**Background**

Die and mould shops finish deep cavities with 5 mm solid carbide cutters. Ordinary holders are too short or too thick to follow them down. We need an extra-long SK40 shrink fit tool holder for machining centres, sold to shops that already own induction shrink units.

**Goals**

- Project 200 ± 0.1 mm from the gauge plane, the length in customers' tool lists.
- Enter narrow cavities: at most 12.5 mm across at the tip and 21 mm across 75 mm behind it.
- Deflect no more than 0.1 mm at the tip under 300 N sideways, with the taper held fast.
- Hold the cutter against 3 N m; cutting takes about 1 N m.
- Cutter run-out no more than 5 µm, 15 mm out from the tip.
- Balance to G2.5 at 25,000 rpm. Customers trim the loaded holder with their own M6 weighted screws.
- Take coolant at 80 bar through the spindle centre or the flange, at the customer's choice. Deliver it ready for centre feed.

**Constraints**

- Spindle and changer: ISO 7388-1 SK40, 7:24 taper, 44.45 mm at the gauge plane, flange 63.55 mm across, with flange coolant ports on a 54 mm circle. At most 50 mm across from the flange to 35 mm ahead of the gauge plane.
- Pull stud: ISO 7388-3, M16 with a 17 mm pilot; drawbar pull up to 12 kN.
- Data chip: 10 mm across, 4.6 mm deep, in the flange.
- Shank: DIN 6535 HA, 5 h6 (4.992 to 5.000 mm).
- Shrink units: cutters go in at 340 °C. The holder never exceeds 400 °C, including for release, over repeated cycles.
- Mass: at most 2.1 kg without stud and cutter.
- Volume 1,000 a year; works cost at most €110.
- Our works has lathes, three-axis mills, a dearer five-axis mill, spark erosion, grinding, honing, deep-hole drilling and vacuum furnaces. Outside firms offer forging, casting, sintering, coating, moulding and standard hardware.

**Design reasoning**

**Reach against stiffness**

The brief pulls two ways. The front has to be slim, yet 300 N at the tip, 200 mm from the gauge plane, may move it only 0.1 mm. So I settle the outline first.

For a solid cone loaded at its small end, the deflection is 64FL³/(3πE·d·D³), with d at the tip and D at the root. The simplest outline is one slim cone from tip to flange, 181 mm long at 3° a side. Even starting at the permitted 12.5 mm it is only 31.5 mm at the root, and it deflects 0.15 mm. That fails.

The slim part therefore gets only the length the cavity asks for, and a thick base carries it. I make the nose 80 mm long, so the 21 mm limit at 75 mm still falls on it. A parallel nose at the full 12.5 mm deflects 0.20 mm by itself. A cone of 3° a side from an 11 mm tip reaches 19.4 mm at its root:

64 × 300 × 80³ / (3π × 210,000 × 11 × 19.4³) = 0.06 mm.

At 75 mm behind the tip it measures 18.9 mm. From the same tip, 4° would give 21.5 mm there and miss the limit.

Behind the nose, the base starts at 46.5 mm at the flange, inside the 50 mm allowed, and falls at 3° a side to 37.7 mm. The bending moment falls towards the tip, so metal at the front of the base does less. A parallel base would add about 0.2 kg and use up the whole mass limit. Treating everything from the gauge plane to the nose root as a 40 mm bar, the rest adds 300 × (200³ − 80³)/(3 × 210,000 × 125,700) = 0.03 mm. The total is about 0.09 mm. The passage and shear add 0.004 mm, but the base, mostly thicker than 40 mm, gives about as much back.

Between base and nose sits a 36 mm collar, 8.5 mm long. It takes four M6 threads for the customer's trim screws, with about 0.9 mm of flat land on each side. Each has 7 mm of full thread, and the drill points stop about 3 mm short of the central passage. A conical shoulder leads down to the nose with a 2 mm radius at its foot. A shallow wavy groove, 0.2 mm deep, runs round the front of the base.

I consider a standard short holder with a separate slim extension. It would save bar and deep drilling, but it puts another fit between taper and cutter, and that fit's error is magnified by the overhang. With 5 µm of run-out to spend, I make the body in one piece.

**A bore boxed in by heat**

The bore has to grip the smallest shank, open for the largest, and let it go again below 400 °C. I hone it to 4.988 mm, +0.001/0. With shanks from 4.992 to 5.000 mm, the interference is 3 to 12 µm.

*Grip.* With a 3 mm wall at the tip, 3 µm gives 0.0006/(1.82/210,000 + 0.78/600,000) = 60 MPa. The bore is 15 mm long, or 14.3 mm behind its entry chamfer. At a friction of 0.12 it holds 0.12 × 60 × π × 5 × 14.3 × 2.5 = 4.0 N m. That is cold and smooth: 25 K of warming in use alone takes off 0.8 µm and leaves 3 N m.

*Entry.* At 340 °C the steel is 320 K warmer, and the bore grows 5 × 12×10⁻⁶ × 320 = 19 µm. The largest shank has 7 µm of clearance.

*Release.* Now the shank warms too, and only the difference in expansion helps. The worst pair needs 0.012/(5 × 6.5×10⁻⁶) = 369 K, or about 390 °C. That is close to the limit.

At this length there is no room to move. A bore 2 µm larger leaves 1 µm on the smallest shank and about 1.3 N m. A bore 2 µm smaller needs about 450 °C for release. The honing tolerance of 1 µm is the price of this.

Heat also chooses the steel. A case-hardening steel is cheaper and easier to cut, but it is tempered near 200 °C and would soften at every tool change. Hot-work tool steel H13 is tempered above 500 °C, so at 52 to 54 HRC it keeps its hardness at 400 °C. The tightest fit puts about 240 MPa on the bore and 365 MPa of hoop tension in the wall at the tip, well inside the elastic range.

Behind the bore the passage opens to 6 mm, so a shank can go deeper than 15 mm.

**Two ways in for the coolant**

Centre feed needs only the 6 mm passage from the stud seat to the bore. Flange feed needs a route from the 54 mm circle to the centre. I drill a 3 mm hole right across the flange at the gripper groove, and meet it with an inlet from each port.

An inlet parallel to the axis would not work. An M4 thread at 27 mm radius reaches 29 mm, and the groove's root is at 28.1 mm, so it would break out. Slanted inwards at 40°, it passes under the root and leaves 1.2 mm of steel beside the cross drilling's end seat.

The customer has to be able to open and close the inlets, so each takes a bought M4 × 12 dog point screw with a 4 mm polyamide sealing band at the socket end. The point tightens on the cone at the bottom of the hole. The band seals from 2.4 to 6.4 mm deep, just short of where the cross drilling breaks in. For flange feed both screws come out and a solid, sealed stud shuts the tail.

The outer ends of the cross drilling stay shut for good. An M4 plug is wider than the groove's 3.75 mm root and would cut the gripper flanks. A 1/8 in soft copper ball pressed into a 3.1 mm seat fits below the root. It is 0.075 mm tight, and the copper takes up what hardening moves, so the seats need no grinding. Coolant pushes on it with 8 × π/4 × 3.1² = 60 N. Spinning at 25,000 rpm adds about 45 N. I estimate that it holds about 500 N.

**Turning a bar into a holder**

At 1,000 a year, forging dies do not pay. I turn the body from 65 mm annealed bar, although 7 kg of steel goes in for a 1.9 kg holder. The stud seat is bored and tapped from the tail, and the 6 mm passage is gun drilled from there.

Slots, notch, chip pocket and holes are cut soft, with stock cutters. I keep them on the three-axis mills, locating from a drive slot after the first clamping, because five-axis time costs more. The deep slot's floor is at 22.8 mm radius and the base starts at 23.25 mm, so the cutter runs out on the base.

The flange is lopsided: slots of unequal depth, a notch and a chip pocket. Four 3.5 mm holes in the groove, 4.5 to 11 mm deep, offset them. The inlets, screws and balls lie opposite each other and cancel.

H13 hardens in a gas quench, which suits a long slim part. Afterwards the taper, base, nose, stud pilot and bore are ground, and the bore is honed. The neck behind the flange and the step before the collar let the wheel run out.

Assembly is short: wash and flush the body, press in both balls, then tighten both screws to 1 N m. Last come the leak test, balance and run-out checks, and oil.

**Check against the brief**

- Projection: met, 200 mm nominal; the ± 0.1 mm is measured on each holder.
- Slimness: met, 11 mm at the tip and 18.9 mm at 75 mm.
- Deflection: met by calculation, about 0.09 mm.
- Grip: 3 N m is not shown; 4.0 N m with the loosest pair holds only cold and smooth. A bore longer than 15 mm has to be worked out before release.
- Entry at 340 °C: met, 7 µm clearance with the tightest pair.
- Release below 400 °C: not shown; 390 °C on paper only brings the fit to zero. Ten kelvin is a thin margin, so it has to be tested with the largest shank in the smallest bore, over repeated cycles. It stays open: the longer bore could be honed wider and still grip the smallest shank.
- Run-out and balance: to be tested on every holder.
- Coolant at 80 bar: both routes are there, and the holder ships with its inlets shut for centre feed; the seal of bands and balls is to be tested. Coolant leaves only through the cutter's own channels, so a cutter without them gets none. Whether customers' cutters all have them is still to be asked; if not, the nose needs outlets. A screw that has been out needs renewing, because its worn band may leak.
- Drawbar pull: met. At the end of the pilot, 12,000 N on 351 mm² is 34 MPa; even fourfold at a thread root, that is far below H13's yield of about 1,500 MPa.
- Spindle, changer, stud and chip: met, made to the given sizes (44.45 mm gauge, 63.55 mm flange, M16, 17 mm pilot, 10 × 4.6 mm pocket); about 48 mm across ahead of the flange, over the fillet, against 50 mm.
- Trim screws: met, four M6 threads.
- Mass: met, about 1.9 kg against 2.1 kg.
- Works cost: not costed, so €110 is not shown; steel, machine hours, hardening and bought parts have to be added up before release. Bar stock, three-axis milling, unground ball seats and standard screws and balls serve it.

design.py (build123d, millimetres) builds the pieces and their assembly, and ends with product, the parts list, where each made piece names the folder of its shop programs. Its other words: bodies: what moves as one, the first standing still; joins: how the copies of a body hold; joints: a tree, each at 0 in the pose drawn; stops: copies that meet at the end of a range; order: each copy with the way it comes from, and how far; show: about six seconds of the product at work; stands: false if it is held, hung or bolted down; comes_out: pulls right out; spins: how it spins; part_of: the larger machine; yearly: how many are made in a year; spec: the ratings, loads, sizes and flows of such a product.

FILE: design.py
"""Extra-long SK40 shrink fit tool holder for 5 mm shanks."""
from math import cos, radians, sin, sqrt, tan

from build123d import *


# On the body, z runs from the gauge plane to the tip, and angles count from the deep drive slot.
# Taper and flange: ISO 7388-1 (DIN 69871) SK40
GAUGE_D, TAPER, TAIL, TAIL_ROUND = 44.45, 7 / 24, -68.4, 0.8
NECK_D, NECK_START, NECK_FILLET = 43.5, 1.2, 1
FLANGE_D, FLANGE_BACK, FLANGE_FRONT, FLANGE_ROUND = 63.55, 3.2, 19.1, 0.6
GROOVE_Z, GROOVE_FLANK, GROOVE_APEX_D, ROOT_D, ROOT_W = 11.1, 30, 51.3, 56.25, 3.75
SLOT_W, SLOT_FILLET, SLOT_END = 16.1, 0.5, 30
SLOT_CHAMFER, SLOT_BREAK = 0.8, 0.5  # on the flange's rim; on its faces and the groove's root
SLOT_FLOORS = {0: 22.8, 180: 25}
NOTCH = 18.5  # orientation notch, from both centre planes
CHIP_D, CHIP_DEPTH = 10, 4.6  # data chip pocket in the shallow slot

# Seat for an ISO 7388-3 SK40 pull stud
PILOT_D, PILOT_MOUTH_D, LEAD_IN = 17, 19, 30
PILOT_DEPTH = 9
STUD_M, STUD_PITCH, STUD_TAPPED, STUD_DRILLED = 16, 2, 33, 43  # tapped depths count full thread

# Base, collar and nose
BASE_D, BASE_END, BASE_FILLET, SLOPE = 46.5, 103.5, 0.8, 3
COLLAR_D, COLLAR_START, COLLAR_END, COLLAR_ROUND = 36, 104.5, 113, 0.8
SHOULDER_ANGLE, NOSE_FILLET = 40, 2
TIP, TIP_D, TIP_ROUND = 200, 11, 0.5

# Clamping bore for a DIN 6535 HA shank, 5 h6, carbide: honed to +0.001/0, it grips by 0.003 to 0.012
SHANK_D, SHRINK, BORE_L, BORE_MOUTH_D = 5, 0.012, 15, 5.8
BORE_D = SHANK_D - SHRINK

# Coolant, through the centre or through the flange (form AD/AF); it leaves by the cutter's own channels
PASSAGE_D = 6
INLET_ANGLES, INLET_R = (110, 290), 27
INLET_SLANT, INLET_M, INLET_PITCH, INLET_TAPPED = 40, 4, 0.7, 12
SCREW_L, SCREW_SUNK, SCREW_KEY, SCREW_SOCKET, DOG_D, DOG_L = 12, 2.4, 2, 2.5, 2.5, 2.1
SEAL_L = 4  # the screw's sealing band stops short of the cross drilling's edges
CROSS_D, SEAT_D, SEAT_DEPTH, SEAT_MOUTH_D, SEAT_MOUTH_DEPTH = 3, 3.1, 2.3, 3.5, 0.4
BALL_D, BALL_SUNK = 25.4 / 8, 1.75  # the soft ball yields to its reamed seat

# Balancing: drilled holes in the groove, and threads in the collar for the user's trim screws
BALANCE_D, BALANCE_ANGLES = 3.5, (56, 70, 84, 126)
BALANCE_DEPTHS = (11, 7, 10.5, 4.5)  # they offset notch, pocket and unequal slots
TRIM_ANGLES, TRIM_Z, TRIM_M, TRIM_PITCH = (0, 90, 180, 270), 108.7, 6, 1
TRIM_TAPPED, TRIM_DRILLED = 7, 10.5

# Wavy groove round the base
WAVES, WAVE_Z, WAVE_SWING, WAVE_CREST, WAVE_SECTION_R, WAVE_DEPTH = 9, 94.5, 2.5, 3, 0.75, 0.2

DRILL_POINT = 118
ROLL = 30


def taper_r(z):
    return (GAUGE_D + z * TAPER) / 2


def base_r(z):
    return BASE_D / 2 - (z - FLANGE_FRONT) * tan(radians(SLOPE))


def nose_r(z):
    return TIP_D / 2 + (TIP - z) * tan(radians(SLOPE))


def lead_in(mouth_d, d):
    """Length of the entry chamfer of a bore."""
    return (mouth_d - d) / 2 / tan(radians(LEAD_IN))


def point_length(d):
    """Length of a drill's point."""
    return d / 2 / tan(radians(DRILL_POINT / 2))


NOSE_ROOT = COLLAR_END + (COLLAR_D / 2 - nose_r(COLLAR_END)) / (1 / tan(radians(SHOULDER_ANGLE)) - tan(radians(SLOPE)))
GROOVE_W = (FLANGE_D - GROOVE_APEX_D) * tan(radians(GROOVE_FLANK))
FLANK_FOOT_D = GROOVE_APEX_D + ROOT_W / tan(radians(GROOVE_FLANK))
SLOT_EDGE = sqrt(FLANGE_D ** 2 - SLOT_W ** 2) / 2
ROOT_EDGE = sqrt(ROOT_D ** 2 - SLOT_W ** 2) / 2
# The coolant screw's dog point is tightened on the cone at the bottom of its inlet
INLET_DRILLED = SCREW_SUNK + SCREW_L - point_length(INLET_M - INLET_PITCH - DOG_D)
SCREW_THREAD = SCREW_L - DOG_L - (INLET_M - DOG_D) / 2
PASSAGE_START = TAIL + STUD_DRILLED + point_length(STUD_M - STUD_PITCH - PASSAGE_D)
PASSAGE_END = TIP - BORE_L - point_length(PASSAGE_D - BORE_D)

# Corners of the outline from tail to tip: r, z, rounding
OUTLINE = [
    (0, TAIL, 0),
    (taper_r(TAIL), TAIL, TAIL_ROUND),
    (GAUGE_D / 2, 0, 0),
    (NECK_D / 2, NECK_START, NECK_FILLET),
    (NECK_D / 2, FLANGE_BACK, NECK_FILLET),
    (FLANGE_D / 2, FLANGE_BACK, FLANGE_ROUND),
    (FLANGE_D / 2, FLANGE_FRONT, FLANGE_ROUND),
    (BASE_D / 2, FLANGE_FRONT, BASE_FILLET),
    (base_r(BASE_END), BASE_END, 0),
    (COLLAR_D / 2, COLLAR_START, COLLAR_ROUND),
    (COLLAR_D / 2, COLLAR_END, COLLAR_ROUND),
    (nose_r(NOSE_ROOT), NOSE_ROOT, NOSE_FILLET),
    (TIP_D / 2, TIP, TIP_ROUND),
    (0, TIP, 0)]


def radial(angle, r, z):
    """Place on the body whose z points away from the axis."""
    return Rot(0, 0, angle) * Pos(r, 0, z) * Rot(0, 90, 0)


def inlet(angle):
    """Mouth of a coolant inlet, z pointing out of it."""
    return Rot(0, 0, angle) * Pos(INLET_R, 0, FLANGE_BACK) * Rot(0, 180 - INLET_SLANT, 0)


def wave(angle):
    """Centre of the wavy groove's round section."""
    z = WAVE_Z + WAVE_SWING * cos(radians(WAVES * (angle - WAVE_CREST)))
    r = base_r(z) + WAVE_SECTION_R - WAVE_DEPTH
    return Vector(r * cos(radians(angle)), r * sin(radians(angle)), z)


def one_wave():
    """Room of the wavy groove from one crest to the next."""
    with BuildPart() as room:
        for angle in range(WAVE_CREST, WAVE_CREST + 360 // WAVES + 1, 2):
            along = wave(angle + 0.1) - wave(angle - 0.1)
            out = Vector(1, 0).rotate(Axis.Z, angle)
            with BuildSketch(Plane(wave(angle), x_dir=along.cross(out).cross(along), z_dir=along)):
                Circle(WAVE_SECTION_R)
        loft()
    return room.part


def drilled(d, depth, mouth_d=None, mouth_depth=None):
    """Room of a drilled hole along -z, with a tapped or reamed mouth if given."""
    with BuildPart() as room:
        Cylinder(d / 2, 2 * depth)
        with Locations(Pos(0, 0, -depth) * Rot(180, 0, 0)):
            Cone(d / 2, 0, point_length(d), align=(Align.CENTER, Align.CENTER, Align.MIN))
        if mouth_d:
            Cylinder(mouth_d / 2, 2 * mouth_depth)
    return room.part


def make_body():
    with BuildPart() as body:
        # Taper, neck, flange, base, collar and nose
        with BuildSketch(Plane.XZ) as outline:
            Polygon(*[(r, z) for r, z, _ in OUTLINE], align=None)
            for r, z, radius in OUTLINE:
                if radius:
                    fillet(outline.vertices().sort_by_distance((r, z))[0], radius)
            # Gripper groove
            side = [(ROOT_D / 2, ROOT_W / 2), (FLANK_FOOT_D / 2, ROOT_W / 2), (FLANGE_D / 2, GROOVE_W / 2)]
            with Locations((0, GROOVE_Z)):
                Polygon(*[(r, -w) for r, w in side], *side[::-1], align=None, mode=Mode.SUBTRACT)
        revolve(axis=Axis.Z)

        # Stud seat, central passage and clamping bore
        with BuildSketch(Plane.XZ):
            core_d = STUD_M - STUD_PITCH
            steps = [
                (0, TAIL), (PILOT_MOUTH_D, TAIL), (PILOT_D, TAIL + lead_in(PILOT_MOUTH_D, PILOT_D)),
                (PILOT_D, TAIL + PILOT_DEPTH), (STUD_M, TAIL + PILOT_DEPTH + lead_in(PILOT_D, STUD_M)),
                (STUD_M, TAIL + STUD_TAPPED), (core_d, TAIL + STUD_TAPPED), (core_d, TAIL + STUD_DRILLED),
                (PASSAGE_D, PASSAGE_START), (PASSAGE_D, PASSAGE_END), (BORE_D, TIP - BORE_L),
                (BORE_D, TIP - lead_in(BORE_MOUTH_D, BORE_D)), (BORE_MOUTH_D, TIP), (0, TIP)]
            Polygon(*[(d / 2, z) for d, z in steps], align=None)
        revolve(axis=Axis.Z, mode=Mode.SUBTRACT)

        # Drive slots with chamfered edges; the deep one runs out on the base
        for angle, floor in SLOT_FLOORS.items():
            with BuildSketch(Plane.XY.rotated((0, 0, angle))) as slot:
                side = [(floor, SLOT_W / 2), (SLOT_EDGE - SLOT_CHAMFER, SLOT_W / 2),
                        (SLOT_EDGE + 2 * SLOT_CHAMFER, SLOT_W / 2 + 3 * SLOT_CHAMFER)]
                Polygon(*[(x, -y) for x, y in side], *side[::-1], align=None)
                fillet(slot.vertices().group_by(Axis.X)[0], SLOT_FILLET)
            extrude(amount=SLOT_END, mode=Mode.SUBTRACT)
            with BuildSketch(*[radial(angle, floor, z) for z in (FLANGE_BACK, FLANGE_FRONT)]):
                RegularPolygon(SLOT_W / 2 + SLOT_BREAK, 4)
            extrude(amount=FLANGE_D / 2 - floor, mode=Mode.SUBTRACT)
            with BuildSketch(Plane.XY.rotated((0, 0, angle)).offset(GROOVE_Z)):
                with Locations((ROOT_EDGE, -SLOT_W / 2), (ROOT_EDGE, SLOT_W / 2)):
                    RegularPolygon(SLOT_BREAK, 4)
            extrude(amount=ROOT_W / 2, both=True, mode=Mode.SUBTRACT)

        # Orientation notch and chip pocket
        with BuildSketch():
            with Locations((-NOTCH, -NOTCH)):
                RectangleRounded(NOTCH, NOTCH, SLOT_FILLET, align=Align.MAX)
        extrude(amount=SLOT_END, mode=Mode.SUBTRACT)
        with Locations(radial(180, SLOT_FLOORS[180], GROOVE_Z)):
            Hole(CHIP_D / 2, CHIP_DEPTH)

        # Cross drilling with its ball seats and their lead-ins, and the slanted inlets that meet it
        with Locations(*[radial(angle, ROOT_D / 2, GROOVE_Z) for angle in INLET_ANGLES]):
            Hole(CROSS_D / 2, ROOT_D / 2)
            Hole(SEAT_D / 2, SEAT_DEPTH)
            add(drilled(SEAT_MOUTH_D, SEAT_MOUTH_DEPTH), mode=Mode.SUBTRACT)
        with Locations(*[inlet(angle) for angle in INLET_ANGLES]):
            add(drilled(INLET_M - INLET_PITCH, INLET_DRILLED, INLET_M, INLET_TAPPED), mode=Mode.SUBTRACT)

        # Balancing holes and trim threads
        for angle, depth in zip(BALANCE_ANGLES, BALANCE_DEPTHS):
            with Locations(radial(angle, ROOT_D / 2, GROOVE_Z)):
                add(drilled(BALANCE_D, depth), mode=Mode.SUBTRACT)
        with Locations(*[radial(angle, COLLAR_D / 2, TRIM_Z) for angle in TRIM_ANGLES]):
            add(drilled(TRIM_M - TRIM_PITCH, TRIM_DRILLED, TRIM_M, TRIM_TAPPED), mode=Mode.SUBTRACT)

        # Wavy groove
        with PolarLocations(0, WAVES):
            add(one_wave(), mode=Mode.SUBTRACT)
    return body.part


def make_coolant_screw():
    with BuildPart() as screw:
        with BuildSketch(Plane.XZ):
            Polygon((0, 0), (0, -SCREW_L), (DOG_D / 2, -SCREW_L), (DOG_D / 2, DOG_L - SCREW_L),
                    (INLET_M / 2, -SCREW_THREAD), (INLET_M / 2, 0), align=None)
        revolve(axis=Axis.Z)
        with BuildSketch():
            RegularPolygon(SCREW_KEY / 2, 6, major_radius=False)
        extrude(amount=-SCREW_SOCKET, mode=Mode.SUBTRACT)
    return screw.part


def make_sealing_ball():
    with BuildPart() as ball:
        Sphere(BALL_D / 2)
    return ball.part


POSE = Pos(0, 0, FLANGE_D / 2) * Rot(-ROLL, 0, 0) * Location(Plane((0, 0, 0), x_dir=(0, -1, 0), z_dir=(1, 0, 0)))
SCREWS = [POSE * inlet(angle) * Pos(0, 0, -SCREW_SUNK) for angle in INLET_ANGLES]
BALLS = [POSE * radial(angle, ROOT_D / 2 - BALL_SUNK, GROOVE_Z) for angle in INLET_ANGLES]

if __name__ == "__main__":
    body, coolant_screw, sealing_ball = make_body(), make_coolant_screw(), make_sealing_ball()
    assembly = Compound(children=[
        POSE * body,  # Body-1
        *[place * coolant_screw for place in SCREWS],  # Coolant screw
        *[place * sealing_ball for place in BALLS],  # Sealing ball
    ])


def outward(place):
    return list(Plane(place).z_dir)


def on_axis(z):
    return [z, 0, FLANGE_D / 2]


UNSCREWED = 360 * round((SCREW_SUNK + SCREW_L + INLET_M / 2) / INLET_PITCH)
OPEN, SHUT = ({"inlet 1": turn, "inlet 2": turn} for turn in (UNSCREWED, 0))

product = {
    "name": "SK40 shrink fit tool holder, 5 mm bore, 200 mm long",
    "yearly": 1000,
    "part_of": "machining centre",
    "stands": False,
    "pieces": {
        # At 340 C the bore clears a cold shank by 0.007 or more; by 390 C it frees one that is as hot as the nose.
        "Body": {"folder": "body", "material": "tool steel H13", "finish": "steel", "threads": [
            {"male": False, "d": STUD_M, "pitch": STUD_PITCH,
             "from": [0, 0, TAIL + PILOT_DEPTH], "to": [0, 0, TAIL + STUD_TAPPED]}]},
        # Tightened to 1 N m, and renewed once it has been out; drawn without its sealing band
        "Coolant screw": {
            "bought": f"dog point set screw ISO 4028 M{INLET_M}x{SCREW_L} with all-round polyamide sealing band "
                      f"DIN 267-28 on the {SEAL_L} mm at the socket end",
            "material": "steel, 45H", "finish": "blackened steel", "grams": 0.75, "threads": [
                {"male": True, "d": INLET_M, "pitch": INLET_PITCH, "from": [0, 0, 0], "to": [0, 0, -SCREW_THREAD]}]},
        "Sealing ball": {"bought": "soft copper ball 1/8 in", "material": "copper", "finish": "copper", "grams": 0.15},
    },
    "bodies": {"holder": ["Body-1"], "screw 1": ["Coolant screw-1"], "screw 2": ["Coolant screw-2"]},
    # For flange feed the screws are taken out, and the user's solid, sealed pull stud shuts the tail
    "joints": [
        {"name": f"inlet {n}", "type": "screw", "on": "holder", "moves": f"screw {n}", "at": list(place.position),
         "axis": outward(place), "pitch": INLET_PITCH, "range": [0, UNSCREWED], "comes_out": True}
        for n, place in enumerate(SCREWS, 1)],
    "stops": [{"joint": f"inlet {n}", "at": 0, "between": [f"Coolant screw-{n}", "Body-1"]} for n in (1, 2)],
    "spins": {"axis": [1, 0, 0], "at": on_axis(0)},
    "show": [{"move": {"spin": 720}, "seconds": 3, "steady": True},
             {"move": OPEN, "seconds": 1.5}, {"move": SHUT, "seconds": 1.5}],
    "joins": [[f"Sealing ball-{n}", "Body-1", "press"] for n in (1, 2)],
    "order": [
        {"put": ["Body-1"]},
        *[{"put": [f"Sealing ball-{n}"], "from": outward(place), "travel": 10} for n, place in enumerate(BALLS, 1)],
        *[{"put": [f"Coolant screw-{n}"], "from": outward(place), "travel": 20} for n, place in enumerate(SCREWS, 1)],
    ],
    "spec": {
        "size": [TIP - TAIL, FLANGE_D, FLANGE_D],
        "grams": 1900,
        "mates": [["Body-1", face] for face in (
            "SK40 holder", "SK40 stud seat", f"shrink bore for a {SHANK_D} h6 shank", f"M{TRIM_M}")],
        "loads": [  # cutting force, drawbar pull, coolant
            {"on": "Body-1", "newtons": 300, "way": [0, 0, -1], "at": on_axis(TIP)},
            {"on": "Body-1", "newtons": 12000, "way": [-1, 0, 0], "at": on_axis(TAIL + (PILOT_DEPTH + STUD_TAPPED) / 2)},
            {"in": "Body-1", "bar": 80}],
        "flows": [
            {"of": "coolant", "bar": 80, "in": on_axis(TAIL + 2), "out": on_axis(TIP - 2), "bore": 4.9},
            *[{"of": "coolant", "bar": 80, "in": list((POSE * inlet(angle) * Pos(0, 0, -1)).position),
               "out": on_axis(TIP - 2), "open": OPEN, "shut": SHUT, "bore": 3} for angle in INLET_ANGLES]],
    },
}
